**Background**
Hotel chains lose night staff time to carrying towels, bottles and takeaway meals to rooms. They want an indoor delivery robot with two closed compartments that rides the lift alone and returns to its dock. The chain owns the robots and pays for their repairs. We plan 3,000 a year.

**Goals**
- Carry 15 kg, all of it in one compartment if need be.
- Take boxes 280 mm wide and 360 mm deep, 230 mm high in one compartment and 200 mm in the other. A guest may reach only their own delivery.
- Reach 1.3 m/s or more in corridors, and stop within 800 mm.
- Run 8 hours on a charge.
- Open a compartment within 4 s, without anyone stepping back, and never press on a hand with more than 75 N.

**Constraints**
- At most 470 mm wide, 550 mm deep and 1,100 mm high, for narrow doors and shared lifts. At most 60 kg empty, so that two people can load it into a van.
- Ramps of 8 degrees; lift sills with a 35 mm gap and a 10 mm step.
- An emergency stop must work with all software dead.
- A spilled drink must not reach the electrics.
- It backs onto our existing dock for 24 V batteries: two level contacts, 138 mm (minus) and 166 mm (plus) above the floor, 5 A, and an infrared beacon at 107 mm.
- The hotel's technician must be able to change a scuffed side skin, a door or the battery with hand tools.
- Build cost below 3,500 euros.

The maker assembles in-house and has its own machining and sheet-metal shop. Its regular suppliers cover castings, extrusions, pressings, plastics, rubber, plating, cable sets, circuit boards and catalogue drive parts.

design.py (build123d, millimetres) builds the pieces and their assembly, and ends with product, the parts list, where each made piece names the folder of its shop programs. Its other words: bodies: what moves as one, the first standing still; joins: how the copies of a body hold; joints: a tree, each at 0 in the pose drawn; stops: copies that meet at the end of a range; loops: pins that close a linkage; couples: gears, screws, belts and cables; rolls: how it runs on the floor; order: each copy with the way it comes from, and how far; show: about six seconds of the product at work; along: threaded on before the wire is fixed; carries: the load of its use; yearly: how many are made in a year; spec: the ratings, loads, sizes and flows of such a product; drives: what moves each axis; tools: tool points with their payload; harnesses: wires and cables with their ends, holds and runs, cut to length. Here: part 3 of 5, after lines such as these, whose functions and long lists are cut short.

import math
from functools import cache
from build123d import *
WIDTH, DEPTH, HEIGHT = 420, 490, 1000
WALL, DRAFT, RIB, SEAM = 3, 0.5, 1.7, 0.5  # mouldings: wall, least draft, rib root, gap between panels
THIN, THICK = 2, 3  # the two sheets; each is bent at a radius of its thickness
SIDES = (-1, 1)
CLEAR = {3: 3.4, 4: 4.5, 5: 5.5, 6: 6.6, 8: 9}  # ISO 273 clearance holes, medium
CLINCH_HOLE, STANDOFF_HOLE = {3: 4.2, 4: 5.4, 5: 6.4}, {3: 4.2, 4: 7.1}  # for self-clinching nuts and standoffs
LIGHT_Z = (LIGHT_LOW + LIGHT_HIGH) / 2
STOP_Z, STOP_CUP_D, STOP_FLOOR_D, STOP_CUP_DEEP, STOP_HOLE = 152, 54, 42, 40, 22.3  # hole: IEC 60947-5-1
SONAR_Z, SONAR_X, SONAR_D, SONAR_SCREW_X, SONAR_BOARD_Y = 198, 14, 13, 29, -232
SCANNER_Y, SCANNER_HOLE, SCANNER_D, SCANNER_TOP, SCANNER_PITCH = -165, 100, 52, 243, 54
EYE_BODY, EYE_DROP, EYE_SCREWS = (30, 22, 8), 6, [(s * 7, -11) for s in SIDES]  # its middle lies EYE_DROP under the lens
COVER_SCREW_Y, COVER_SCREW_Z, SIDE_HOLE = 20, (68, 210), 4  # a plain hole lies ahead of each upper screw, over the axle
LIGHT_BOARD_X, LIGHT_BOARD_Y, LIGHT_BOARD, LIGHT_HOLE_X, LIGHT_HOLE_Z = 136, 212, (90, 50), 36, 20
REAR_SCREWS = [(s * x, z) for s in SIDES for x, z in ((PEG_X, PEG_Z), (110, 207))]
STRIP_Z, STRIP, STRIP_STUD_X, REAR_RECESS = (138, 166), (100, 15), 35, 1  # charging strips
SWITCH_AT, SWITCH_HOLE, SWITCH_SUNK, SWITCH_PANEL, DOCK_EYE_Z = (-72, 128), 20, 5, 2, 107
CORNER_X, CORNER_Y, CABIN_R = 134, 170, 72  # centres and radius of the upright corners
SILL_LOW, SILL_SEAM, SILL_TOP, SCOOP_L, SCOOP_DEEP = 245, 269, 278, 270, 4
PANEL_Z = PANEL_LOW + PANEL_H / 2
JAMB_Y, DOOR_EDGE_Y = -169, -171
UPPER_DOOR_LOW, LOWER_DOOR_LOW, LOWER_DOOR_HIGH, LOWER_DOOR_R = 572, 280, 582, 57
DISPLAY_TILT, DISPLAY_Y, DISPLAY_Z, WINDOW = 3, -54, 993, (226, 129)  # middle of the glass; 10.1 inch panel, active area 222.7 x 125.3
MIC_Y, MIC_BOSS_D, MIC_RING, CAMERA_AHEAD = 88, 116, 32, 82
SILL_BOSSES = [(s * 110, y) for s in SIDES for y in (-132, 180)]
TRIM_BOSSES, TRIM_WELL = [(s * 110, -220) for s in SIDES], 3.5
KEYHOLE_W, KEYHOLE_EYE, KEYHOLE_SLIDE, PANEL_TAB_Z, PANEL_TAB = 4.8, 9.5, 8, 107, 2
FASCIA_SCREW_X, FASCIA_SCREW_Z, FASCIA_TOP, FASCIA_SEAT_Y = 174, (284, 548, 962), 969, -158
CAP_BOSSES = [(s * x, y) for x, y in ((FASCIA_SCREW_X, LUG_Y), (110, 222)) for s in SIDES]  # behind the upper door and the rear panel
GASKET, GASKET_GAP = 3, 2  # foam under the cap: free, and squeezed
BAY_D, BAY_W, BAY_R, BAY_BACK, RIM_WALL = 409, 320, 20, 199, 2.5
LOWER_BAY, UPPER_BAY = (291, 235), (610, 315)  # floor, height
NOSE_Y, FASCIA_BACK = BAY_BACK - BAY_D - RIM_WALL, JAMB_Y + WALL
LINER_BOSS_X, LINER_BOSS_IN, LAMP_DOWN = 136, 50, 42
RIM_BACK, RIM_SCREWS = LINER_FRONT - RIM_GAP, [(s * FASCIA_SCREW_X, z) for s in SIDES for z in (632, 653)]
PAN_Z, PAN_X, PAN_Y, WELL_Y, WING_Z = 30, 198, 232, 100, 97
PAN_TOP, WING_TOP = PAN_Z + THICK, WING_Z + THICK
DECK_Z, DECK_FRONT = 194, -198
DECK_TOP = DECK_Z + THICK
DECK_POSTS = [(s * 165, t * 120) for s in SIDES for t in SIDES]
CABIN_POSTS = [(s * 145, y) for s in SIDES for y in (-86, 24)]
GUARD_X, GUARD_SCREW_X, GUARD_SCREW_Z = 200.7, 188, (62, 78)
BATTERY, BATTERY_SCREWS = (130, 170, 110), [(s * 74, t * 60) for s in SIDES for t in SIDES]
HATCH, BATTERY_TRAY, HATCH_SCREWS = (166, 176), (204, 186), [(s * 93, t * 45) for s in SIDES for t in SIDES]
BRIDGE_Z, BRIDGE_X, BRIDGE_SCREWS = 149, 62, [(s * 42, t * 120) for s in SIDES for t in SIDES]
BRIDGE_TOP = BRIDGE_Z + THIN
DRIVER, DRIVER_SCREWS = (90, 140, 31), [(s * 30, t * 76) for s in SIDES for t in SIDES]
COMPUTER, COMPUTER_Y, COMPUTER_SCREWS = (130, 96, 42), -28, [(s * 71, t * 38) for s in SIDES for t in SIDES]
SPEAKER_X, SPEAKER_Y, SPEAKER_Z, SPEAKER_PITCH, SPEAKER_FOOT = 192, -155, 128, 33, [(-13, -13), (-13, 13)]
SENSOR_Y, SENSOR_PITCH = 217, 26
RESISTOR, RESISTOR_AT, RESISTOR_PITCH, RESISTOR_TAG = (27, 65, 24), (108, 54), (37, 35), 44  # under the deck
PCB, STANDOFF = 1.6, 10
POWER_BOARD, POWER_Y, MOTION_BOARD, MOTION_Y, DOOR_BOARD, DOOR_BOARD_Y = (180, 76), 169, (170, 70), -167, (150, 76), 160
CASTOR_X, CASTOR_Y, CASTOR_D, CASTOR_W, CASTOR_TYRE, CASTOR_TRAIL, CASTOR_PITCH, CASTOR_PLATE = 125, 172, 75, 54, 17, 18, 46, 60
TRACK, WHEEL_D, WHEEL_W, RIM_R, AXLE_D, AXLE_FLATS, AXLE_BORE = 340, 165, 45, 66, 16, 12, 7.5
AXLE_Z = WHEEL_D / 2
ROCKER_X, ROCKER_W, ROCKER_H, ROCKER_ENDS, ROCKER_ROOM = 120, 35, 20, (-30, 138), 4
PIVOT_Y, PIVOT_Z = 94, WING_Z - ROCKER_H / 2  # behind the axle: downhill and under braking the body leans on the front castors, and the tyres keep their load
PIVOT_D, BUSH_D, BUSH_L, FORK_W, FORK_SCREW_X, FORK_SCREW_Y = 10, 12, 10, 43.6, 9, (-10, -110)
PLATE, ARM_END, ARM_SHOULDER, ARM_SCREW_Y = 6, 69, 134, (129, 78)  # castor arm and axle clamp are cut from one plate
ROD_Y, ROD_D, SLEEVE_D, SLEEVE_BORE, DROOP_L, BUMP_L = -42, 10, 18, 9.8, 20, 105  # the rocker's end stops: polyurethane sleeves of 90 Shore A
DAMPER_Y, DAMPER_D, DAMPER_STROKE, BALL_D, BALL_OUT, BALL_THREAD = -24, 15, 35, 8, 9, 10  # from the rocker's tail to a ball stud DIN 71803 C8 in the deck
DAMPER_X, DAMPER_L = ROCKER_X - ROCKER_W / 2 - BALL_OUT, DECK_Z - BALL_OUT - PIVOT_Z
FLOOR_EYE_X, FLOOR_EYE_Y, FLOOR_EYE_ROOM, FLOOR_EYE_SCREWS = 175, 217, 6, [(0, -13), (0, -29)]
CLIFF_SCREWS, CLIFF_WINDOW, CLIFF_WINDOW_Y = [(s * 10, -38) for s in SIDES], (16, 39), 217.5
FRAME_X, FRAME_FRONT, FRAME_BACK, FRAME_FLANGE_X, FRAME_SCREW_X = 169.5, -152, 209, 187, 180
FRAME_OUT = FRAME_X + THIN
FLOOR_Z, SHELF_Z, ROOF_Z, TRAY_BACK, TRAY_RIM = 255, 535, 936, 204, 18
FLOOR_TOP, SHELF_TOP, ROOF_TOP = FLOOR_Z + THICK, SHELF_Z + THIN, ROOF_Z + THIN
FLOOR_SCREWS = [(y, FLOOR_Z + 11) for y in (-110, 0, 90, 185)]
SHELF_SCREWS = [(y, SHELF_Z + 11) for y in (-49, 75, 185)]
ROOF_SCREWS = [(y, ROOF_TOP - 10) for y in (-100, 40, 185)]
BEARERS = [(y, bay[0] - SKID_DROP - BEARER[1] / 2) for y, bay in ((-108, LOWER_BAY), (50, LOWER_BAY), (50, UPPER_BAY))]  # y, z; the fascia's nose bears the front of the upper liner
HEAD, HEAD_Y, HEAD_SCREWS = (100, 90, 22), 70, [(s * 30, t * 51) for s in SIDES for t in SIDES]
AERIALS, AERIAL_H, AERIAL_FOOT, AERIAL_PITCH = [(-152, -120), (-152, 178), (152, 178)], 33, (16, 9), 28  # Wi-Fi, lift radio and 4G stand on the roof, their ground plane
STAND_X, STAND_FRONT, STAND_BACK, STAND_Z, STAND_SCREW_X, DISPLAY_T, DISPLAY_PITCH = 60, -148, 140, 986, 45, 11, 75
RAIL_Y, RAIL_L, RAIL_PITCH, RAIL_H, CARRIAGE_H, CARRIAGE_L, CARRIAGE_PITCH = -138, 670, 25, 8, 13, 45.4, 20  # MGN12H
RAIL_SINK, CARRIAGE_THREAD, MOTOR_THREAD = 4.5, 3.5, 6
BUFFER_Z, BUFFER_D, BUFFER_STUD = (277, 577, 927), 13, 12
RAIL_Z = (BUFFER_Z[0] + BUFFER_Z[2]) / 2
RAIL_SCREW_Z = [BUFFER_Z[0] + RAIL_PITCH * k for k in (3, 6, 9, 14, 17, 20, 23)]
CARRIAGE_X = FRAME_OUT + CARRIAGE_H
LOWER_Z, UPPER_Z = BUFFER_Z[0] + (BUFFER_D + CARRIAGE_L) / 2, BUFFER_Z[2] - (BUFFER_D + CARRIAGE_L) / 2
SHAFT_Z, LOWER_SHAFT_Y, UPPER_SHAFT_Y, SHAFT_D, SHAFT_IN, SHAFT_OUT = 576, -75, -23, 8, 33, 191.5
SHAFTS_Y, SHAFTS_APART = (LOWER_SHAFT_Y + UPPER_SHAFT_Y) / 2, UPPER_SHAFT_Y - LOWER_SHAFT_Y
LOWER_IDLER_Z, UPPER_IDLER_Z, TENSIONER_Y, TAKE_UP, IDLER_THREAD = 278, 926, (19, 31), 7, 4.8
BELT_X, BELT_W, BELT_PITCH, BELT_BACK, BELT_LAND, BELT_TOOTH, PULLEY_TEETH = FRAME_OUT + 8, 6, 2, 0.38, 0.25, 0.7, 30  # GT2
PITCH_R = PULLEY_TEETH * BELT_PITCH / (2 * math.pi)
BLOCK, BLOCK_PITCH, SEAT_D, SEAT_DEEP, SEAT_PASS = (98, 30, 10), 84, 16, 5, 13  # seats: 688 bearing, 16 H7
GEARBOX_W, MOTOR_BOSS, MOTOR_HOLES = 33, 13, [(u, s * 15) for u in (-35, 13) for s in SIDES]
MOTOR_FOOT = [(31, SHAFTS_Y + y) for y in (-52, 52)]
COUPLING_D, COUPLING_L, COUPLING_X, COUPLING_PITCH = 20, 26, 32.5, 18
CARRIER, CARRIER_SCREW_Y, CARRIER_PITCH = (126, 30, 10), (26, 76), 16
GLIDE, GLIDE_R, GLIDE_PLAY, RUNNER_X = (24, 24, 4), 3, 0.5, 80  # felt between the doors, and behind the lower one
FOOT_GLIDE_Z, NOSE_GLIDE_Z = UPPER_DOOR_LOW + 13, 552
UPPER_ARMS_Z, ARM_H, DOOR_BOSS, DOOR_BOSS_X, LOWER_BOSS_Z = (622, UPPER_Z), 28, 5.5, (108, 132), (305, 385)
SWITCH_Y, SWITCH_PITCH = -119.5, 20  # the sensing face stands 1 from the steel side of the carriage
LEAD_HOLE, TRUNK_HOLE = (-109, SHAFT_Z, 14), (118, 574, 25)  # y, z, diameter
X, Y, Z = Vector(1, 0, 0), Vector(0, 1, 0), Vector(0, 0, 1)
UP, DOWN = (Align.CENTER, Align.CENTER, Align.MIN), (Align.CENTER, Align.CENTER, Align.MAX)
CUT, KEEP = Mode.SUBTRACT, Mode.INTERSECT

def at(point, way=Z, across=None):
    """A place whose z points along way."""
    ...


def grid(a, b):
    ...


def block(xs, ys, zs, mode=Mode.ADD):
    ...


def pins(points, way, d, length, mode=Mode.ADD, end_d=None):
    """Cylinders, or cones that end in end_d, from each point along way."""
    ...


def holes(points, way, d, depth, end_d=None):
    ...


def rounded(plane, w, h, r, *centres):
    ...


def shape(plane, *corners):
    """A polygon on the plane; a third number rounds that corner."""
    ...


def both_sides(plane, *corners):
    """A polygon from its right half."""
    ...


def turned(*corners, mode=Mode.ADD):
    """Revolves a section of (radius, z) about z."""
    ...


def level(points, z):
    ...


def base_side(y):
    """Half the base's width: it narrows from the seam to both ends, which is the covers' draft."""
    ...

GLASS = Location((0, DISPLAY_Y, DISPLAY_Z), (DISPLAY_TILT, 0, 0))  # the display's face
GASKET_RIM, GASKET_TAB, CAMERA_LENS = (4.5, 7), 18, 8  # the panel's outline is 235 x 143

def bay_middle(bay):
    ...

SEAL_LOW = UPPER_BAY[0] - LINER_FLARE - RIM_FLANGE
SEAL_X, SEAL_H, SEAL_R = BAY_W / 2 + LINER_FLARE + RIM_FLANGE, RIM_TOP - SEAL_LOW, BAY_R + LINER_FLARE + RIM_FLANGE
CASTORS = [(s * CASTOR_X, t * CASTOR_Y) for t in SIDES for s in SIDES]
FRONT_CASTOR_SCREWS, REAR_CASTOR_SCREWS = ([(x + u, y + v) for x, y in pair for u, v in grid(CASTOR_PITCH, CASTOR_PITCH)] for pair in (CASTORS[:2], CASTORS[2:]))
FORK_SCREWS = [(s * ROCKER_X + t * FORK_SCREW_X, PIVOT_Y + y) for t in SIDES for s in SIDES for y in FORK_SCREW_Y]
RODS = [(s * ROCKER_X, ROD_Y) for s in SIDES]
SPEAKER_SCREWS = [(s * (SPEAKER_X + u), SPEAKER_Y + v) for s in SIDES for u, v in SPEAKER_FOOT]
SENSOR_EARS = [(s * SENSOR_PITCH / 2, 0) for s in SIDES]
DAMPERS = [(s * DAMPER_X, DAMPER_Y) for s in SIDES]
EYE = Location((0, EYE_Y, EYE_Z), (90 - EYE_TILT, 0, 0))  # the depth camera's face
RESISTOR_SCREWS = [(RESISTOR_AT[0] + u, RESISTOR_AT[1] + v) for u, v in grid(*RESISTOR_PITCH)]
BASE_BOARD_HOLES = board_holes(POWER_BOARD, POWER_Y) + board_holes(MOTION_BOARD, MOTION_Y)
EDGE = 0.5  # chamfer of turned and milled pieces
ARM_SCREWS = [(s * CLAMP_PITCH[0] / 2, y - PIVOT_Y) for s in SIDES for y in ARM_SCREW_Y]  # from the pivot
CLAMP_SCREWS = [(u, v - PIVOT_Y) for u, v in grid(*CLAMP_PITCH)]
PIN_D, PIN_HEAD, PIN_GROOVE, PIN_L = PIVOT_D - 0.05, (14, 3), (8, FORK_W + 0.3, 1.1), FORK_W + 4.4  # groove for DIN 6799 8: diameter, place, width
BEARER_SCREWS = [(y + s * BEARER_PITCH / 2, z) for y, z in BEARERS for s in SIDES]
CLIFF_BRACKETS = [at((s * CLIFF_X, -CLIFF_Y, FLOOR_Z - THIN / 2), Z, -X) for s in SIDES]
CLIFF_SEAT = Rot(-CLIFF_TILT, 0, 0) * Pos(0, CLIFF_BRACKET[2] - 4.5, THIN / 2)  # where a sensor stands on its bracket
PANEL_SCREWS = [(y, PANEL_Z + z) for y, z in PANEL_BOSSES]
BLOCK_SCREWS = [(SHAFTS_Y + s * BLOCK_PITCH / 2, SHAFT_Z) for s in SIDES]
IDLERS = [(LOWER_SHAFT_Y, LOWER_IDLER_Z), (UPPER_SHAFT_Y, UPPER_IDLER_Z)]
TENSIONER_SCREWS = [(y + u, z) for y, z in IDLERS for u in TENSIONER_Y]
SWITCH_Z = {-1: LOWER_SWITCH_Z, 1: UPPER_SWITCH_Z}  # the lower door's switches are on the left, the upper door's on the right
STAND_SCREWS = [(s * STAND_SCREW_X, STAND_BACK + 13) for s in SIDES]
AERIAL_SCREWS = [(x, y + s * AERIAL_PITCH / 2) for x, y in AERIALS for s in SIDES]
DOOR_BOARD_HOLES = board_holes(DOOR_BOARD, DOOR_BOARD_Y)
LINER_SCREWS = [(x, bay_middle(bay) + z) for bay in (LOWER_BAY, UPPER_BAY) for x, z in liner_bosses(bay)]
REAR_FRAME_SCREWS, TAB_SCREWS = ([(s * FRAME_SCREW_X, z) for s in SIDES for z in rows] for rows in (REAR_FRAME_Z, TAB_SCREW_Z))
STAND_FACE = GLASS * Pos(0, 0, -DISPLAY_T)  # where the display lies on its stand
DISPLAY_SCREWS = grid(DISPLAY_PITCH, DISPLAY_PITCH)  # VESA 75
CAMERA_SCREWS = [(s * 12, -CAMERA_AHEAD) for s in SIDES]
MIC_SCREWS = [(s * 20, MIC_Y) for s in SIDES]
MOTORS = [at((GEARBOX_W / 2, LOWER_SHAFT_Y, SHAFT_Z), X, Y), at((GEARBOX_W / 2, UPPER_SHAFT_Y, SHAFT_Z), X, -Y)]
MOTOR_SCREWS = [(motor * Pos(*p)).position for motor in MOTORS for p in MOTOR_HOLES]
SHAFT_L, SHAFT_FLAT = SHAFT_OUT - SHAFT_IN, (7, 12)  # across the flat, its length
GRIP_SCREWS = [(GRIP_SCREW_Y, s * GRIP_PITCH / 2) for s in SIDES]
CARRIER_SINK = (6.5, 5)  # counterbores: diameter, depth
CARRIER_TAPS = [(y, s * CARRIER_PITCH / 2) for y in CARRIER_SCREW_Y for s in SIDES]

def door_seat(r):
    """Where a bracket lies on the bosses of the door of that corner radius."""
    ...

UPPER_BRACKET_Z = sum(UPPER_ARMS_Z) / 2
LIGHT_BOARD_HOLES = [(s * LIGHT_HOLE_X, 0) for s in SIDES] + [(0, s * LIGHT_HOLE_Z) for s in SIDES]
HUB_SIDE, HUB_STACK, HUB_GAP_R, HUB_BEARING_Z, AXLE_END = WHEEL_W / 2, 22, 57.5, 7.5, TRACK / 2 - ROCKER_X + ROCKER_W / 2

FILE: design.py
@cache
def make_ball_stud():
    with BuildPart() as stud:
        with BuildSketch():
            RegularPolygon(4, 6, major_radius=False)
        extrude(amount=2.5)
        turned((0, -BALL_THREAD), (2, -BALL_THREAD), (2.5, 0.5 - BALL_THREAD), (2.5, 0), (2, 0), (2, BALL_OUT), (0, BALL_OUT))
        with Locations((0, 0, BALL_OUT)):
            Sphere(BALL_D / 2)
    return stud.part


# ---------------------------------------------------------------- castor, bought: z = 0 is the top of its plate, the wheels trail toward +x
CASTOR_AXLE, CASTOR_GAP = CASTOR_D / 2 - WING_Z, CASTOR_W - 2 * CASTOR_TYRE


@cache
def make_castor_plate():
    with BuildPart() as plate:
        extrude(rounded(Plane.XY, CASTOR_PLATE, CASTOR_PLATE, 5), amount=-5)
        with GridLocations(CASTOR_PITCH, CASTOR_PITCH, 2, 2):
            Hole(2.5)
        Cylinder(21, 11, align=DOWN)  # ball race
        Cylinder(5, 40, align=DOWN)
    return plate.part


@cache
def make_castor_fork():
    with BuildPart() as fork:
        extrude(shape(Plane.XZ, (-4, -14), (10, -14), (CASTOR_TRAIL + 24, CASTOR_AXLE + 4, 16), (CASTOR_TRAIL, CASTOR_AXLE - 22, 16), (-4, -48)), amount=CASTOR_GAP / 2 - 0.3, both=True)
        turned((0, -11.1), (19, -11.1), (19, -15), (9.5, -18), (9.5, -48), (0, -48))
        pins([(CASTOR_TRAIL, 4 - CASTOR_W / 2, CASTOR_AXLE)], Y, 8, CASTOR_W - 8)
        Cylinder(5.05, 40.1, align=DOWN, mode=CUT)
    return fork.part


@cache
def make_castor_wheel():
    r, w = CASTOR_D / 2, CASTOR_TYRE
    with BuildPart() as wheel:
        turned((4.05, 0), (r, 0, 3), (r, w, 3), (r - 9, w), (r - 11, w - 3), (11, w - 3), (9, w), (0, w), (0, w - 3.9), (4.05, w - 3.9))
    return wheel.part


# ---------------------------------------------------------------- door drive parts, bought
def rail_section(play):
    w, waist = 6 + play, 5 + play
    return both_sides(Plane.YZ, (w, -play), (w, 3.6), (waist, 4.6), (waist, 5.4), (w, 6.4), (w, RAIL_H + play))


@cache
def make_rail():
    with BuildPart() as rail:
        extrude(rail_section(0), amount=RAIL_L / 2, both=True)
        with Locations((0, 0, RAIL_H)), GridLocations(RAIL_PITCH, 0, RAIL_L // RAIL_PITCH + 1, 1):
            CounterBoreHole(1.75, 3, RAIL_SINK)
    return rail.part


@cache
def make_carriage():
    with BuildPart() as carriage:
        block((-16.2, 16.2), (-13.5, 13.5), (3, CARRIAGE_H))
        block((-CARRIAGE_L / 2, CARRIAGE_L / 2), (-13, 13), (3, CARRIAGE_H - 0.5))
        extrude(rail_section(0.05), amount=CARRIAGE_L, both=True, mode=CUT)
        holes(level(grid(CARRIAGE_PITCH, CARRIAGE_PITCH), CARRIAGE_H), -Z, 3, CARRIAGE_THREAD)
    return carriage.part


@cache
def make_rail_buffer():
    with BuildPart() as buffer:
        turned((0, -BUFFER_STUD), (1.5, -BUFFER_STUD), (1.5, 0), (BUFFER_D / 2, 0), (BUFFER_D / 2, 4.5, 0.8), (0, 4.5))
    return buffer.part


MOTOR_END = -104  # the back of the encoder
MOTOR_PORT = ("JST PH 6", (MOTOR_END, 0, -GEARBOX_W / 2), -X, Z)


@cache
def make_gearmotor():
    with BuildPart() as motor:
        extrude(rounded(Plane.XY, 58, 40, 3, (-11, 0)), amount=-GEARBOX_W)
        Cylinder(MOTOR_BOSS / 2, 1, align=UP)
        pins([(-40, 0, -GEARBOX_W / 2)], -X, 31.5, 52)
        pins([(MOTOR_END, 0, -GEARBOX_W / 2)], X, 28, 13)
        Hole(SHAFT_D / 2 + 0.05)
        holes(level(MOTOR_HOLES, 0), -Z, 4, MOTOR_THREAD)
        ports(MOTOR_PORT)
    return motor.part


@cache
def make_gearmotor_shaft():
    out = 15
    with BuildPart() as shaft:
        pins([(0, 0, out)], -Z, SHAFT_D, GEARBOX_W + 2 * out)
        chamfer(shaft.edges().filter_by(GeomType.CIRCLE), 0.4)
        for z in (out, -GEARBOX_W - out):
            block((SHAFT_FLAT[0] - SHAFT_D / 2, SHAFT_D), (-SHAFT_D, SHAFT_D), (z - SHAFT_FLAT[1], z + SHAFT_FLAT[1]), CUT)
    return shaft.part


@cache
def make_coupling():
    """The slits between its hubs take up offset and tilt of the shafts."""
    with BuildPart() as coupling:
        Cylinder(COUPLING_D / 2, COUPLING_L)
        Hole(SHAFT_D / 2)
        chamfer(coupling.edges().filter_by(GeomType.CIRCLE), EDGE)
        Cylinder(SHAFT_D / 2 + 0.75, 11, mode=CUT)
        with Locations(*[Rot(0, 0, 90 * k) * Pos(SHAFT_D / 2, 0, 1.6 * (k - 2.5)) for k in range(6)]):
            Box(COUPLING_D, 2 * COUPLING_D, 0.6, mode=CUT)
        holes([(0, 0, s * COUPLING_PITCH / 2) for s in SIDES], X, 4, COUPLING_D)
    return coupling.part


PULLEY_FACE, PULLEY_SCREW_Z = 7, 8


def toothed_wheel():
    """GT2 teeth between two flanges, about z = 0."""
    with BuildSketch() as teeth:
        Circle(PITCH_R - BELT_LAND)
        with PolarLocations(PITCH_R - BELT_LAND, PULLEY_TEETH):
            Rectangle(1.5, 1.25, mode=CUT)
    extrude(teeth.sketch, amount=PULLEY_FACE / 2, both=True)
    for s in SIDES:
        pins([(0, 0, s * PULLEY_FACE / 2)], Z * s, 22, 1)


@cache
def make_pulley():
    with BuildPart() as pulley:
        toothed_wheel()
        pins([(0, 0, PULLEY_FACE / 2 + 1)], Z, 16, 7)
        Hole(SHAFT_D / 2)
        holes([(0, 0, PULLEY_SCREW_Z)], X, 4, 9)
    return pulley.part


@cache
def make_idler():
    with BuildPart() as idler:
        toothed_wheel()
        Hole(2.53)
    return idler.part


@cache
def make_idler_screw():
    with BuildPart() as screw:
        turned((0, -IDLER_THREAD), (2, -IDLER_THREAD), (2, 0), (3.5, 0), (3.5, 0.4), (2.5, 0.4), (2.5, 9.7), (4.5, 9.7), (4.5, 13.5), (0, 13.5))
        hex_socket(13.5, 2.5, 2)
    return screw.part


@cache
def make_belt(span):
    """Round a pulley at the origin and another at x = span."""
    root, step = PITCH_R - BELT_LAND, 360 // PULLEY_TEETH
    tooth = [Vector(root, -0.6), Vector(root - BELT_TOOTH, -0.35), Vector(root - BELT_TOOTH, 0.35), Vector(root, 0.6)]
    teeth = [(span - x, 90) for x in range(BELT_PITCH // 2, span, BELT_PITCH)] + [(0, angle) for angle in range(90 + step // 2, 270, step)]
    half = [corner.rotate(Axis.Z, angle) + X * (x - span / 2) for x, angle in teeth for corner in tooth]
    with BuildPart() as belt:
        with BuildSketch(Pos(span / 2, 0)):
            SlotCenterToCenter(span, 2 * (PITCH_R + BELT_BACK))
            Polygon(*[(s * p.X, s * p.Y) for s in SIDES for p in half], align=None, mode=CUT)
        extrude(amount=BELT_W / 2, both=True)
    return belt.part


SWITCH_BODY, SWITCH_TAIL = (8, 40, 8), 15  # the lead leaves the tail; the sensing face lies 5 from the other end


@cache
def make_end_switch():
    with BuildPart() as switch:
        extrude(rounded(Plane.XY, *SWITCH_BODY[:2], 0.5, (0, SWITCH_BODY[1] / 2 - SWITCH_TAIL)), amount=SWITCH_BODY[2])
        with GridLocations(0, SWITCH_PITCH, 1, 2):
            Hole(1.6)
    return switch.part


@cache
def make_grommet(hole):
    r = hole / 2
    with BuildPart() as grommet:
        turned((r - 2, -1.5, 1), (r, -1.5), (r + 0.8, 0), (r, 0), (r, THIN), (r + 2, THIN), (r + 2, THIN + 1.5, 1), (r - 2, THIN + 1.5, 1))
    return grommet.part


@cache
def make_pivot_bush():
    with BuildPart() as bush:
        turned((PIVOT_D / 2, 1), (9, 1), (9, 0), (BUSH_D / 2, 0), (BUSH_D / 2, 1.6 - BUSH_L), (BUSH_D / 2 - 0.3, 1 - BUSH_L), (PIVOT_D / 2, 1 - BUSH_L))
    return bush.part


# ---------------------------------------------------------------- electrical units, bought
def cased(size, screws, d):
    """A case on a foot plate of 2 that takes its screws."""
    extrude(rounded(Plane.XY, size[0], size[1], 4), amount=size[2])
    extrude(rounded(Plane.XY, 2 * screws[-1][0] + 12, 2 * screws[-1][1] + 12, 4), amount=THIN)
    holes(level(screws, 0), Z, d, THIN)


def fins(size, deep):
    with Locations((0, 0, size[2])), GridLocations(7, 0, int(size[0] / 7) - 1, 1):
        Box(4.5, size[1], deep, align=DOWN, mode=CUT)


@cache
def make_battery():
    with BuildPart() as battery:
        cased(BATTERY, BATTERY_SCREWS, CLEAR[5])
        fillet(battery.edges().group_by(Axis.Z)[-1], 3)
    return battery.part


# sockets of the bought units: plug, mouth, way out, way along the pins; and each plug's opening
PLUGS = {"MR30": (12, 5.8, 6), "XT60": (15.9, 8.6, 8), "JST PH 2": (6, 4.7, 4.5), "JST PH 3": (8, 4.7, 4.5), "JST PH 4": (10, 4.7, 4.5), "JST PH 5": (12, 4.7, 4.5), "JST PH 6": (14, 4.7, 4.5), "JST PH 7": (16, 4.7, 4.5), "JST XH 2": (7.5, 5.9, 5),
         "JST VH 2": (8.1, 8.7, 7), "JST GH 4": (6.4, 4.4, 3), "JST GH 15": (20.2, 4.4, 3), "Micro-Fit 2x2": (7.1, 7.1, 6), "RJ45": (11.9, 6.9, 13)}
DRIVER_PORTS = {"supply": ("XT60", (-24, DRIVER[1] / 2, 17), Y, X), "bus": ("JST PH 5", (12, -DRIVER[1] / 2, 17), -Y, X), "chopper": ("JST VH 2", (20, DRIVER[1] / 2, 17), Y, X),
                **{f"phases{s}": ("MR30", (s * DRIVER[0] / 2, 52, 12), X * s, Y) for s in SIDES}, **{f"encoder{s}": ("JST PH 7", (s * DRIVER[0] / 2, 30, 20), X * s, Y) for s in SIDES}}
COMPUTER_PORTS = {"supply": ("Micro-Fit 2x2", (-40, COMPUTER[1] / 2, 10), Y, X), "net": ("RJ45", (-COMPUTER[0] / 2, 0, 16), -X, Y), "scanner": ("JST PH 4", (25, -COMPUTER[1] / 2, 10), -Y, X),
                  "depth": ("JST GH 4", (-25, -COMPUTER[1] / 2, 10), -Y, X), **{f"sound{s}": ("JST PH 2", (s * 52, -COMPUTER[1] / 2, 10), -Y, X) for s in SIDES}}
HEAD_PORTS = {"net": ("RJ45", (-HEAD[0] / 2, 15, 11), -X, Y), "supply": ("JST XH 2", (HEAD[0] / 2, 15, 11), X, Y), "voice": ("JST GH 4", (HEAD[0] / 2, 33, 14), X, Y),
              "screen": ("JST GH 15", (25, -HEAD[1] / 2, 13), -Y, X), "camera": ("JST GH 4", (-12, -HEAD[1] / 2, 13), -Y, X)}
JACK_L = 7
JACKS = [("SMA", (s * (HEAD[0] / 2 + JACK_L), y, 14), X * s, Y) for s, y in ((-1, -30), (-1, 33), (1, -8))]


def ports(*sockets):
    for kind, mouth, out, row in sockets:
        with Locations(at(mouth, out, row)):
            Box(*PLUGS[kind], align=DOWN, mode=CUT)


@cache
def make_wheel_driver():
    with BuildPart() as driver:
        cased(DRIVER, DRIVER_SCREWS, CLEAR[4])
        fins(DRIVER, 5)
        ports(*DRIVER_PORTS.values())
        pins([Vector(DRIVER_PORTS["supply"][1]) + X * (s * 3.6) for s in SIDES], -Y, 4.3, PLUGS["XT60"][2])
    return driver.part


@cache
def make_navigation_computer():
    with BuildPart() as computer:
        cased(COMPUTER, COMPUTER_SCREWS, CLEAR[4])
        fins(COMPUTER, 12)
        ports(*COMPUTER_PORTS.values())
    return computer.part


@cache
def make_display_computer():
    with BuildPart() as computer:
        cased(HEAD, HEAD_SCREWS, CLEAR[4])
        fins(HEAD, 3)
        ports(*HEAD_PORTS.values())
        for _, mouth, out, _ in JACKS:
            pins([mouth], -out, 6, JACK_L)
    return computer.part


@cache
def make_aerial():
    with BuildPart() as aerial:
        extrude(rounded(Plane.XY, AERIAL_PITCH + 12, 14, 4), amount=THIN)
        turned((0, 0), (AERIAL_FOOT[0] / 2, 0), (AERIAL_FOOT[0] / 2, AERIAL_FOOT[1], 1), (5, AERIAL_FOOT[1]), (4.5, AERIAL_H, 3), (0, AERIAL_H))
        holes([(s * AERIAL_PITCH / 2, 0, 0) for s in SIDES], Z, CLEAR[4], THIN)
    return aerial.part


DISPLAY_PORT = ("JST GH 15", (85, 20, -DISPLAY_T - 3), Y, X)
CAMERA_PORT = ("JST GH 4", (-22, 0, 3), -X, Y)
MIC_PORT, MIC_H = ("JST GH 4", (44, 0, 3), X, Y), HEIGHT - WALL - GASKET_GAP - STAND_Z


@cache
def make_display():
    """z = 0 is the face of its glass, which lies flush in the cap."""
    with BuildPart() as display:
        extrude(rounded(Plane.XY, *WINDOW, 3), amount=-DISPLAY_T)
        extrude(rounded(Plane.XY.offset(-DISPLAY_T), WINDOW[0] + 2 * GASKET_RIM[0], WINDOW[1] + 2 * GASKET_RIM[1], 3), amount=DISPLAY_T - WALL - GASKET_GAP)
        block((72, 98), (12, 20), (-DISPLAY_T - 6, -DISPLAY_T))
        ports(DISPLAY_PORT)
        holes(level(DISPLAY_SCREWS, -DISPLAY_T), Z, 4, 5)
    return display.part


@cache
def make_code_camera():
    with BuildPart() as camera:
        extrude(rounded(Plane.XY, 44, GASKET_TAB, 2), amount=DISPLAY_T - WALL - GASKET_GAP)
        Cylinder(CAMERA_LENS / 2, DISPLAY_T - 0.5, align=UP)
        holes([(x, 0, 0) for x, _ in CAMERA_SCREWS], Z, 3, 5)
        ports(CAMERA_PORT)
    return camera.part


@cache
def make_microphone_array():
    with BuildPart() as array:
        Cylinder(40, MIC_H, align=UP)
        block((30, 44), (-6, 6), (0, 6))
        with Locations((0, 0, MIC_H)), PolarLocations(MIC_RING, 6):
            Hole(1, 2)
        holes([(x, 0, 0) for x, _ in MIC_SCREWS], Z, 3, 5)
        ports(MIC_PORT)
    return array.part


SCANNER_PORT = ("JST PH 4", (0, 32, 10), Y, X)


@cache
def make_laser_scanner():
    with BuildPart() as scanner:
        extrude(rounded(Plane.XY, SCANNER_PITCH + 10, SCANNER_PITCH + 10, 5), amount=3)
        turned((0, 0), (32, 0), (32, 22, 2), (SCANNER_D / 2, 23), (SCANNER_D / 2 - 1, SCANNER_TOP - DECK_TOP, 2), (0, SCANNER_TOP - DECK_TOP))
        block((-8, 8), (25, 32), (0, 15))
        holes(level(grid(SCANNER_PITCH, SCANNER_PITCH), 0), Z, CLEAR[3], 3)
        ports(SCANNER_PORT)
    return scanner.part


EYE_PORT, EYE_SINK = ("JST GH 4", (-EYE_BODY[0] / 2, -11, -EYE_BODY[2] / 2), -X, Y), 3


@cache
def make_depth_camera():
    """z = 0 is its face, with the lens and the emitter."""
    with BuildPart() as camera:
        extrude(rounded(Plane.XY, *EYE_BODY[:2], 2, (0, -EYE_DROP)), amount=-EYE_BODY[2])
        holes([(s * 5, 0, 0) for s in SIDES], -Z, 5, 0.5, end_d=3)
        with Locations(*EYE_SCREWS):
            CounterBoreHole(1.6, 3.2, EYE_SINK)
        ports(EYE_PORT)
    return camera.part


SONAR_PORT = ("JST PH 4", (19, 2, -PCB - 6), -Z, X)


@cache
def make_ultrasonic_sensor():
    """Two transducers on a board whose face is z = 0."""
    reach = DEPTH / 2 + SONAR_BOARD_Y - 0.5
    with BuildPart() as sensor:
        extrude(rounded(Plane.XY, 2 * SONAR_SCREW_X + 9, 18, 2), amount=-PCB)
        pins([(s * SONAR_X, 0, 0) for s in SIDES], Z, SONAR_D, reach)
        holes([(s * SONAR_X, 0, reach) for s in SIDES], -Z, SONAR_D - 3, 1.5, end_d=4)
        block((12.5, 25.5), (-1.5, 5.5), (-PCB - 6, -PCB))
        ports(SONAR_PORT)
        holes([(s * SONAR_SCREW_X, 0, 0) for s in SIDES], -Z, 3.2, PCB)
    return sensor.part


CLIFF_PORT, DOCK_PORT = ("JST PH 3", (0, -7, 9), -Y, X), ("JST PH 3", (0, 0, 13), Z, X)


def infrared_sensor(lens_z, socket):
    """It looks along y."""
    with BuildPart() as sensor:
        extrude(rounded(Plane.XY, SENSOR_PITCH + 8, 8, 4), amount=3)
        extrude(rounded(Plane.XY, 18, 14, 2), amount=13)
        pins([(0, 7, lens_z)], Y, 8, 2)
        holes(level(SENSOR_EARS, 0), Z, 3.2, 3)
        ports(socket)
    return sensor.part


@cache
def make_cliff_sensor():
    return infrared_sensor(5, CLIFF_PORT)

@cache
def make_dock_sensor():
    return infrared_sensor(DOCK_EYE_Z - WING_TOP, DOCK_PORT)


FLOOR_EYE_PORT = ("JST PH 3", (0, -2, 12), Z, X)


@cache
def make_floor_sensor():
    """It looks down from its origin, past the edge of the sheet that it stands on."""
    with BuildPart() as sensor:
        extrude(rounded(Plane.XY, 12, 39, 4, (0, -14.5)), amount=3)
        extrude(rounded(Plane.XY, 12, 14, 4, (0, -2)), amount=12)
        Cylinder(3, 2, align=DOWN)
        holes(level(FLOOR_EYE_SCREWS, 0), Z, 3.2, 3)
        ports(FLOOR_EYE_PORT)
    return sensor.part


@cache
def make_brake_resistor():
    with BuildPart() as resistor:
        cased(RESISTOR, grid(*RESISTOR_PITCH), CLEAR[4])
        fins(RESISTOR, 3)
        pins([(0, -RESISTOR_TAG, RESISTOR[2] / 2)], Y, 3, 2 * RESISTOR_TAG)  # solder tags
    return resistor.part


@cache
def make_loudspeaker():
    with BuildPart() as speaker:
        extrude(rounded(Plane.XY, 40, 40, 3.5), amount=1)
        turned((0, 0), (17.9, 0), (16, -8), (15, -8), (15, -16), (14, -18), (0, -18))
        turned((0, 1), (16, 1), (6, -4), (0, -2), mode=CUT)
        holes(level(grid(SPEAKER_PITCH, SPEAKER_PITCH), 0), Z, 3.2, 1)
        block((-5, 5), (14, 17.5), (-10, -8))  # solder tags
    return speaker.part


@cache
def make_stop_body():
    """z = 0 is the panel's face."""
    with BuildPart() as body:
        turned((0, -13), (11, -13), (11, 0), (14.75, 0), (14.75, 11, 1.2), (9.15, 11), (9.15, 5.2), (0, 5.2))
    return body.part


@cache
def make_stop_head():
    with BuildPart() as head:
        turned((0, 10.2), (9, 10.2), (9, 20), (15, 20, 1.5), (15, 39, 5), (0, 39))
        with BuildSketch(Plane.XY.offset(39)):  # arrows that show the way to turn
            for a in (0, 120, 240):
                SlotArc(CenterArc((0, 0), 7, a, 70), 1.2)
            with PolarLocations(7, 3):
                RegularPolygon(2.1, 3, rotation=30)
        extrude(amount=-0.6, mode=CUT)
    return head.part


@cache
def make_stop_nut():
    with BuildPart() as nut:
        Cylinder(14.5, 6, align=DOWN)
        with PolarLocations(14.5, 12):
            Hole(1.4)
        Hole(11)
    return nut.part


STOP_TERMINAL = (19, -39)  # across, along


@cache
def make_stop_contacts():
    with BuildPart() as contacts:
        extrude(rounded(Plane.XY.offset(-13), 29.5, 29.5, 2), amount=-6)
        with Locations((0, 0, -19)), GridLocations(0, 10, 1, 2):
            Box(2 * STOP_TERMINAL[0], 9.7, 28, align=DOWN)
        with Locations((0, 0, STOP_TERMINAL[1])), GridLocations(2 * STOP_TERMINAL[0], 10, 2, 2):
            Box(12, 4.5, 4.5, mode=CUT)
    return contacts.part


@cache
def make_main_switch():
    r = SWITCH_HOLE / 2
    with BuildPart() as body:
        turned((0, -14), (r - 0.15, -14), (r - 0.15, 0), (r + 1.5, 0), (r + 1.5, 2, 1), (0, 2))
        extrude(both_sides(Plane.XZ, (r + 0.6, -SWITCH_PANEL), (r - 0.5, -12)), amount=2.5, both=True)  # sprung wings
        Sphere(8.4, mode=CUT)
        with Locations((0, 0, -14)), GridLocations(0, 7, 1, 3):
            Box(4.8, 0.8, 8, align=DOWN)
    return body.part


@cache
def make_switch_rocker():
    with BuildPart() as rocker:
        Sphere(8.3)
        extrude(shape(Plane.YZ, (-9, -4), (9, -4), (9, 1.8), (0, 1.8), (-9, 5)), amount=9, both=True, mode=KEEP)
    return rocker.part


LAMP_L = 14


@cache
def make_compartment_lamp():
    with BuildPart() as lamp:
        turned((0, -LAMP_L), (6, -LAMP_L), (6, 0), (15, 0), (15, 4, 3), (0, 5))
    return lamp.part


# ---------------------------------------------------------------- fasteners
def hex_socket(z, across, deep):
    with BuildSketch(Plane.XY.offset(z)) as key:
        RegularPolygon(across / 2, 6, major_radius=False)
    extrude(key.sketch, amount=-deep, mode=CUT)


@cache
def make_screw(name):
    """A standard screw by its name; z = 0 bears on the work (a countersunk head's top)."""
    kind, size = name.split()
    d, length = map(float, size.lstrip("M").split("x"))
    r = d / 2
    shank = [(0, -length), (r - 0.12 * d, -length), (r, 0.12 * d - length)]
    with BuildPart() as screw:
        if kind == "ISO4762":
            head, key = {3: (5.5, 2.5), 4: (7, 3), 5: (8.5, 4), 6: (10, 5), 8: (13, 6)}[d]
            turned(*shank, (r, 0), (head / 2, 0), (head / 2, 0.9 * d), (head / 2 - 0.1 * d, d), (0, d))
            hex_socket(d, key, 0.55 * d)
        elif kind == "ISO7380":
            head, key = {3: (5.7, 2), 4: (7.6, 2.5), 5: (9.5, 3), 6: (10.5, 4), 8: (14, 5)}[d]
            turned(*shank, (r, 0), (head / 2, 0), (head / 2, 0.1 * d), (0.42 * head, 0.32 * d), (0.62 * key, 0.55 * d), (0, 0.55 * d))
            hex_socket(0.55 * d, key, 0.35 * d)
        elif kind == "ISO10642":
            turned(*shank, (r, -0.62 * d), (1.12 * d, 0), (0, 0))
            hex_socket(0, 2.5, 1.8)
        elif kind == "ISO4026":
            turned(*shank, (r, 0), (0, 0))
            hex_socket(0, 2, 1.9)
        else:
            turned((0, -length), (0.1 * d, -length), (r, 0.8 * d - length), (r, 0), (0.95 * d, 0), (0.95 * d, 0.48 * d), (0.62 * d, 0.83 * d), (0, 0.83 * d))
            with Locations(*[Location((0, 0, 0.83 * d), (0, 0, a)) for a in (0, 90)]):
                Box(d, 0.22 * d, 0.9 * d, mode=CUT)
    return screw.part


@cache
def make_nut(d, across, high):
    with BuildPart() as nut:
        with BuildSketch():
            RegularPolygon(across / 2, 6, major_radius=False)
            Circle(d / 2, mode=CUT)
        extrude(amount=high)
    return nut.part


@cache
def make_clinch_nut(m):
    shank, (body, high) = CLINCH_HOLE[m], {3: (6.3, 1.5), 4: (7.9, 2), 5: (8.7, 2)}[m]
    with BuildPart() as nut:
        turned((m / 2, -0.9), (shank / 2, -0.9), (shank / 2, 0), (body / 2, 0), (body / 2, high), (m / 2, high))
    return nut.part


@cache
def make_stud():
    with BuildPart() as stud:
        Cylinder(2, 15, align=UP)
        chamfer(stud.edges().sort_by(Axis.Z)[-1], 0.45)
    return stud.part


@cache
def make_e_clip():
    with BuildPart() as clip:
        with BuildSketch():
            Circle(8)
            Circle(4, mode=CUT)
            Polygon((0, -3.3), (3, -3.3), (9, -4.5), (9, 4.5), (3, 3.3), (0, 3.3), align=None, mode=CUT)
        extrude(amount=1)
    return clip.part


# ---------------------------------------------------------------- where the copies stand: left before right, lower before upper
def upright(points, z, way=Z):
    return [at(p, way) for p in level(points, z)]


def endways(points, y, way):
    return [at((x, y, z), way) for x, z in points]


def flanks(points, x, across=None, out=1):
    return [at((s * x, y, z), X * (s * out), across) for s in SIDES for y, z in points]


def each(places, points, z, way=Z):
    return [place * spot for place in places for spot in upright(points, z, way)]


HERE, BOTH_ENDS = [Location()], [Location(), Rot(0, 0, 180)]
PIVOTS = [Pos(s * ROCKER_X, PIVOT_Y, PIVOT_Z) for s in SIDES]
HUBS = flanks([(0, AXLE_Z)], TRACK / 2)
HUB_BEARINGS = [hub * Pos(0, 0, z) for hub in HUBS for z in (-HUB_BEARING_Z - 10, HUB_BEARING_Z)]
SWIVELS = [at(p, Z, -Y) for p in level(CASTORS, WING_Z)]
SPEAKERS = [at((s * SPEAKER_X, SPEAKER_Y, SPEAKER_Z), X * s, Y * s) for s in SIDES]
LIGHT_BOARDS = [at((s * LIGHT_BOARD_X, end * (LIGHT_BOARD_Y - PCB), LIGHT_Z), Y * end, X * s) for end in SIDES for s in SIDES]
STOP = endways([(0, STOP_Z)], STOP_CUP_DEEP - DEPTH / 2, -Y)
SWITCH = endways([SWITCH_AT], DEPTH / 2 - SWITCH_SUNK, Y)
STUDS = [(s * STRIP_STUD_X, z) for z in STRIP_Z for s in SIDES]
NUT_H, RING_T = 3.2, 0.8  # ISO 4032 M4, and a ring terminal
SHAFTS = [(y, SHAFT_Z) for y, _ in IDLERS]
CARRIAGES = [(RAIL_Y, LOWER_Z), (RAIL_Y, UPPER_Z)]
GRIPS = [(y - PITCH_R, z) for (y, _), (_, z) in zip(SHAFTS, CARRIAGES)]
LAMPS = [(0, sum(bay) - LAMP_DOWN) for bay in (LOWER_BAY, UPPER_BAY)]
END_SWITCHES = [at((s * FRAME_OUT, SWITCH_Y, z), X * s, Y * (s * t)) for s in SIDES for t, z in zip(SIDES, SWITCH_Z[s])]
LOWER_SPAN, UPPER_SPAN = SHAFT_Z - LOWER_IDLER_Z, UPPER_IDLER_Z - SHAFT_Z
BOARD_Z, DOOR_BOARD_Z, SUNK_X = WING_Z + STANDOFF, SHELF_Z + STANDOFF, CARRIAGE_X + CARRIER[2] - CARRIER_SINK[1]

PLACES = {
    **dict.fromkeys(("Chassis pan", "Deck", "Battery bridge", "Front cover", "Rear cover", "Sill", "Sill trim", "Cabin floor", "Left frame", "Right frame", "Drive shelf", "Motor bracket", "Roof",
                     "Display stand", "Rear frame", "Fascia", "Floor rim", "Lower door", "Upper door", "Left lower bracket", "Right lower bracket", "Rear panel", "Cap"), HERE),
    "Wheel guard": [at((s * GUARD_X, 0, 0), Z, X * s) for s in SIDES],
    "Cover standoff": flanks([(COVER_SCREW_Y, z) for z in COVER_SCREW_Z], GUARD_X),
    "Board standoff": upright(BASE_BOARD_HOLES, WING_Z) + upright(DOOR_BOARD_HOLES, SHELF_Z),
    "Deck post": upright(DECK_POSTS, WING_TOP),
    "Cabin post": upright(CABIN_POSTS, DECK_TOP),
    **dict.fromkeys(("Guide rod", "Droop stop"), upright(RODS, PAN_TOP)),
    "Bump stop": upright(RODS, DECK_Z - BUMP_L),
    **dict.fromkeys(("Left cheek", "Right cheek", "Rocker"), PIVOTS),
    "Castor arm": [at((s * ROCKER_X, PIVOT_Y, WING_Z + PLATE / 2), Z * s, X * s) for s in SIDES],
    "Pivot bush": [pivot * side for pivot in PIVOTS for side in flanks([(0, 0)], ROCKER_W / 2)],
    "Pivot pin": flanks([(PIVOT_Y, PIVOT_Z)], ROCKER_X + FORK_W / 2, out=-1),
    "Pivot clip": flanks([(PIVOT_Y, PIVOT_Z)], ROCKER_X + FORK_W / 2 - PIN_GROOVE[1] - 0.05, -Z, -1),
    "Axle clamp": upright([(s * ROCKER_X, 0) for s in SIDES], AXLE_Z - AXLE_FLATS / 2),
    **dict.fromkeys(("Damper", "Damper rod"), [at((s * DAMPER_X, DAMPER_Y, DECK_Z - BALL_OUT), Z, X * s) for s in SIDES]),
    "Rocker stud": flanks([(DAMPER_Y, PIVOT_Z)], ROCKER_X - ROCKER_W / 2, out=-1),
    "Deck stud": upright(DAMPERS, DECK_Z, -Z),
    "Damper nut": upright(DAMPERS, DECK_TOP),
    **dict.fromkeys(("Hub stator", "Hub winding", "Hub brake", "Hub rotor", "Hub cover", "Tyre"), HUBS),
    **dict.fromkeys(("Hub inner ring", "Hub outer ring"), HUB_BEARINGS),
    **dict.fromkeys(("Castor plate", "Castor fork"), SWIVELS),
    "Castor wheel": [swivel * at((CASTOR_TRAIL, s * CASTOR_GAP / 2, CASTOR_AXLE), Y * s) for swivel in SWIVELS for s in SIDES],
    **dict.fromkeys(("Battery tray", "Battery"), [Pos(0, 0, PAN_Z)]),
    "Wheel driver": [Pos(0, 0, BRIDGE_TOP)],
    "Power board": [Pos(0, POWER_Y, BOARD_Z)],
    "Motion board": [Pos(0, MOTION_Y, BOARD_Z)],
    "Door board": [Pos(0, DOOR_BOARD_Y, DOOR_BOARD_Z)],
    "Light board": LIGHT_BOARDS,
    "Speaker bracket": [at((s * SPEAKER_X, SPEAKER_Y, WING_TOP), Z, X * s) for s in SIDES],
    "Loudspeaker": SPEAKERS,
    "Cliff bracket": CLIFF_BRACKETS,
    "Cliff sensor": [bracket * CLIFF_SEAT for bracket in CLIFF_BRACKETS],
    "Floor sensor": [at((s * FLOOR_EYE_X, end * FLOOR_EYE_Y, WING_TOP), Z, X * end) for s in SIDES for end in SIDES],
    "Depth camera": [EYE],
    "Brake resistor": upright([RESISTOR_AT], DECK_Z, -Z),
    "Dock sensor": [Pos(0, SENSOR_Y, WING_TOP)],
    "Navigation computer": [Pos(0, COMPUTER_Y, DECK_TOP)],
    "Laser scanner": [Pos(0, SCANNER_Y, DECK_TOP)],
    **dict.fromkeys(("Left lens", "Right lens"), BOTH_ENDS),
    "Ultrasonic sensor": endways([(0, SONAR_Z)], SONAR_BOARD_Y, -Y),
    **dict.fromkeys(("Stop button body", "Stop button head", "Stop button contacts"), STOP),
    "Stop button nut": [STOP[0] * Pos(0, 0, -WALL)],
    **dict.fromkeys(("Main switch", "Switch rocker"), SWITCH),
    "Charging strip": endways([(0, z) for z in STRIP_Z], DEPTH / 2 - REAR_RECESS, Y),
    "Strip stud": endways(STUDS, DEPTH / 2 - REAR_RECESS + THIN, -Y),
    "Strip nut": endways(STUDS, DEPTH / 2 - WALL, -Y),
    "Terminal nut": endways(STUDS[1:3], DEPTH / 2 - WALL - NUT_H - RING_T, -Y),
    "Liner bearer": [Pos(0, y, z) for y, z in BEARERS],
    "Rim seal": [at((0, RIM_BACK, SEAL_LOW + SEAL_H / 2), Y, -X)],
    "Door glide": endways([(s * RUNNER_X, NOSE_GLIDE_Z) for s in SIDES], NOSE_Y, -Y) + endways([(s * sum(DOOR_BOSS_X) / 2, FOOT_GLIDE_Z) for s in SIDES], door_seat(CABIN_R) + THIN, Y),
    "Gearmotor": MOTORS,
    "Gearmotor shaft": [at(motor.position, X, Z) for motor in MOTORS],
    "Coupling": flanks(SHAFTS, COUPLING_X, Z),
    "Half shaft": flanks(SHAFTS, SHAFT_IN, Z),
    "Bearing block": flanks([(SHAFTS_Y, SHAFT_Z)], FRAME_X),
    **dict.fromkeys(("Shaft inner ring", "Shaft outer ring"), flanks(SHAFTS, FRAME_X - SEAT_DEEP)),
    "Pulley": flanks(SHAFTS, BELT_X, Z),
    "Tensioner": flanks(IDLERS, FRAME_OUT),
    "Idler screw": flanks(IDLERS, FRAME_OUT + THICK),
    "Idler": flanks(IDLERS, BELT_X, Z),
    "Lower belt": flanks(SHAFTS[:1], BELT_X, -Z),
    "Upper belt": flanks(SHAFTS[1:], BELT_X, Z),
    "Belt clamp": flanks(GRIPS, CARRIAGE_X),
    "Rail": flanks([(RAIL_Y, RAIL_Z)], FRAME_OUT, Z),
    "Carriage": flanks(CARRIAGES, FRAME_OUT, Z),
    "Rail buffer": flanks([(RAIL_Y, z) for z in BUFFER_Z], FRAME_OUT + RAIL_H),
    "Carrier": flanks(CARRIAGES[1:], CARRIAGE_X),
    "End switch": END_SWITCHES,
    "Lead grommet": flanks([LEAD_HOLE[:2]], FRAME_X),
    "Trunk grommet": flanks([TRUNK_HOLE[:2]], FRAME_X),
    **dict.fromkeys(("Left upper bracket", "Upper bracket"), [Pos(0, 0, UPPER_BRACKET_Z)]),
    "Side panel": [at((0, 0, PANEL_Z), Z * s, X * s) for s in SIDES],
    "Display computer": [Pos(0, HEAD_Y, ROOF_TOP)],
    "Aerial": [at((x, y, ROOF_TOP), Z, Y * math.copysign(1, x)) for x, y in AERIALS],
    "Display": [GLASS],
    "Code camera": [STAND_FACE * Pos(0, -CAMERA_AHEAD, 0)],
    "Microphone array": [Pos(0, MIC_Y, STAND_Z)],
    "Display gasket": [GLASS * Pos(0, 0, -WALL - GASKET_GAP)],
    "Microphone gasket": [Pos(0, MIC_Y, STAND_Z + MIC_H)],
    "Cap lug": [Pos(s * FASCIA_SCREW_X, 0, 0) for s in SIDES],
    "Lower liner": [Pos(0, 0, bay_middle(LOWER_BAY))],
    "Upper liner": [Pos(0, 0, bay_middle(UPPER_BAY))],
    "Compartment lamp": endways(LAMPS, BAY_BACK, -Y),
    "Lamp nut": endways(LAMPS, BAY_BACK + WALL, Y),
}

SCREWS = {  # machine screws without a locking nut have a locking patch (DIN 267-28); they are listed plain
    "Guard screw": ("ISO7380 M4x8", [at((s * GUARD_SCREW_X, t * (WELL_Y + THICK), z), Y * t) for s in SIDES for t in SIDES for z in GUARD_SCREW_Z]),
    "Deck post screw": ("ISO4762 M6x16", upright(DECK_POSTS, WING_Z, -Z) + upright(DECK_POSTS, DECK_TOP)),
    "Cabin post screw": ("ISO4762 M8x20", upright(CABIN_POSTS, DECK_Z, -Z) + upright(CABIN_POSTS, FLOOR_TOP)),
    "Rod screw": ("ISO7380 M5x12", upright(RODS, PAN_Z, -Z) + upright(RODS, DECK_TOP)),
    "Fork screw": ("ISO7380 M5x10", upright(FORK_SCREWS, PAN_Z, -Z)),
    "Clamp screw": ("ISO4762 M5x30", each(PIVOTS, CLAMP_SCREWS, ROCKER_H / 2)),  # tightened crosswise to 2.5 N m
    "Arm screw": ("ISO4762 M5x16", each(PIVOTS, ARM_SCREWS, ROCKER_H / 2 + PLATE)),
    "Front castor screw": ("ISO7380 M5x8", upright(FRONT_CASTOR_SCREWS, WING_TOP)),
    "Castor screw": ("ISO7380 M5x12", upright(REAR_CASTOR_SCREWS, WING_Z + PLATE)),
    "Battery screw": ("ISO7380 M5x6", upright(BATTERY_SCREWS, PAN_Z + THIN)),
    "Hatch screw": ("ISO7380 M5x8", upright(HATCH_SCREWS, PAN_Z - THIN, -Z)),
    "Bracket screw": ("ISO7380 M4x8", upright(BRIDGE_SCREWS + SPEAKER_SCREWS, WING_TOP + THIN)),
    "Driver screw": ("ISO7380 M4x8", each(PLACES["Wheel driver"], DRIVER_SCREWS, THIN)),
    "Speaker screw": ("ISO7380 M3x6", each(SPEAKERS, grid(SPEAKER_PITCH, SPEAKER_PITCH), 1)),
    "Sensor screw": ("ISO7380 M3x6", each(PLACES["Dock sensor"] + PLACES["Cliff sensor"], SENSOR_EARS, 3)),
    "Floor sensor screw": ("ISO7380 M3x6", each(PLACES["Floor sensor"], FLOOR_EYE_SCREWS, 3)),
    "Depth camera screw": ("ISO7380 M3x8", each([EYE], EYE_SCREWS, -EYE_SINK)),
    "Aerial screw": ("ISO7380 M4x6", upright(AERIAL_SCREWS, ROOF_TOP + THIN)),
    "Rim screw": ("TAPPING 3.5x19", endways(RIM_SCREWS, RIM_BACK - RIM_WALL, -Y)),
    "Cliff screw": ("ISO7380 M3x6", each(CLIFF_BRACKETS, CLIFF_SCREWS, -THIN / 2, -Z)),
    "Resistor screw": ("ISO7380 M4x8", upright(RESISTOR_SCREWS, DECK_Z - THIN, -Z)),
    "Board screw": ("ISO7380 M3x6", [standoff * Pos(0, 0, STANDOFF + PCB) for standoff in PLACES["Board standoff"]]),
    "Computer screw": ("ISO7380 M4x8", each(PLACES["Navigation computer"], COMPUTER_SCREWS, THIN)),
    "Head screw": ("ISO7380 M4x6", each(PLACES["Display computer"], HEAD_SCREWS, THIN)),
    "Scanner screw": ("ISO7380 M3x6", each(PLACES["Laser scanner"], grid(SCANNER_PITCH, SCANNER_PITCH), 3)),
    "Light screw": ("TAPPING 3.5x10", each(LIGHT_BOARDS, LIGHT_BOARD_HOLES[2:], 0, -Z)),
    "Lens screw": ("TAPPING 3.5x10", each(LIGHT_BOARDS, LIGHT_BOARD_HOLES[:2], 0, -Z)),
    "Sonar screw": ("TAPPING 2.9x8", endways([(s * SONAR_SCREW_X, SONAR_Z) for s in SIDES], SONAR_BOARD_Y + PCB, Y)),
    "Front cover screw": ("ISO10642 M4x8", flanks([(COVER_SCREW_Y, z) for z in COVER_SCREW_Z], base_side(COVER_SCREW_Y))),
    "Rear cover screw": ("ISO7380 M4x10", endways(REAR_SCREWS, PAN_Y + WALL, Y)),
    "Trim screw": ("TAPPING 3.5x10", upright(TRIM_BOSSES, SILL_LOW + TRIM_WELL, -Z)),
    "Sill screw": ("TAPPING 3.5x10", upright(SILL_BOSSES, FLOOR_TOP)),
    "Floor screw": ("ISO7380 M4x8", flanks(FLOOR_SCREWS, FRAME_OUT)),
    "Shelf screw": ("ISO7380 M4x8", flanks(SHELF_SCREWS, FRAME_OUT)),
    "Roof screw": ("ISO7380 M4x8", flanks(ROOF_SCREWS, FRAME_OUT)),
    "Bearer screw": ("ISO7380 M4x10", flanks(BEARER_SCREWS, FRAME_OUT)),
    "Motor screw": ("ISO7380 M4x6", [at(p + X * THIN, X) for p in MOTOR_SCREWS]),
    "Motor foot screw": ("ISO7380 M4x6", upright(MOTOR_FOOT, SHELF_TOP + THIN)),
    "Block screw": ("ISO7380 M4x10", flanks(BLOCK_SCREWS, FRAME_OUT)),
    "Set screw": ("ISO4026 M4x5", [Pos(s * x, y, z + SHAFT_FLAT[0] - SHAFT_D / 2 + 5) for x in (COUPLING_X - COUPLING_PITCH / 2, COUPLING_X + COUPLING_PITCH / 2, BELT_X + PULLEY_SCREW_Z) for s in SIDES for y, z in SHAFTS]),
    "Tensioner screw": ("ISO7380 M4x8", flanks(TENSIONER_SCREWS, FRAME_OUT + THICK)),
    "Rail screw": ("ISO4762 M3x8", flanks([(RAIL_Y, z) for z in RAIL_SCREW_Z], FRAME_OUT + RAIL_H - RAIL_SINK)),
    "Switch screw": ("ISO7380 M3x12", each(END_SWITCHES, [(0, s * SWITCH_PITCH / 2) for s in SIDES], SWITCH_BODY[2])),
    "Lower carriage screw": ("ISO7380 M3x5", each(flanks(CARRIAGES[:1], CARRIAGE_X), grid(CARRIAGE_PITCH, CARRIAGE_PITCH), THIN)),
    "Upper carriage screw": ("ISO4762 M3x8", each(flanks(CARRIAGES[1:], SUNK_X), grid(CARRIAGE_PITCH, CARRIAGE_PITCH), 0)),
    "Lower grip screw": ("TAPPING 2.9x8", each(flanks(GRIPS[:1], CARRIAGE_X), GRIP_SCREWS, THIN)),
    "Upper grip screw": ("TAPPING 2.9x13", each(flanks(GRIPS[1:], SUNK_X), GRIP_SCREWS, 0)),
    "Carrier screw": ("ISO7380 M4x10", each(PLACES["Carrier"], CARRIER_TAPS, CARRIER[2] + THIN)),
    "Lower door screw": ("TAPPING 2.9x8", endways([(s * x, z) for s in SIDES for x in DOOR_BOSS_X for z in LOWER_BOSS_Z], door_seat(LOWER_DOOR_R) + THIN, Y)),
    "Upper door screw": ("TAPPING 2.9x8", endways([(s * x, z) for s in SIDES for x in DOOR_BOSS_X for z in UPPER_ARMS_Z], door_seat(CABIN_R) + THIN, Y)),
    "Fascia screw": ("ISO10642 M4x16", endways([(s * FASCIA_SCREW_X, z) for s in SIDES for z in FASCIA_SCREW_Z[:2]], JAMB_Y, -Y)),
    "Lug screw": ("ISO7380 M4x20", endways([(s * FASCIA_SCREW_X, FASCIA_SCREW_Z[2]) for s in SIDES], JAMB_Y - THIN, -Y)),
    "Display screw": ("ISO7380 M4x6", each([STAND_FACE], DISPLAY_SCREWS, -THIN, -Z)),
    "Module screw": ("ISO7380 M3x6", each([STAND_FACE], CAMERA_SCREWS, -THIN, -Z) + upright(MIC_SCREWS, STAND_Z - THIN, -Z)),
    "Stand screw": ("ISO7380 M4x6", upright(STAND_SCREWS, ROOF_TOP + THIN)),
    "Panel screw": ("TAPPING 4.2x13", flanks(PANEL_SCREWS, FRAME_X - 0.3, out=-1)),  # set to a gauge, so that the heads slide behind the keyholes
    "Tab screw": ("ISO7380 M4x10", endways(TAB_SCREWS, FRAME_BACK + THIN + PANEL_TAB, Y)),
    "Cap screw": ("TAPPING 4.2x13", upright(CAP_BOSSES, ROOF_Z, -Z)),
    "Rear frame screw": ("ISO7380 M4x8", endways(REAR_FRAME_SCREWS, FRAME_BACK + THIN, Y)),
    "Liner screw": ("TAPPING 3.5x9.5", endways(LINER_SCREWS, FRAME_BACK + THIN, Y)),
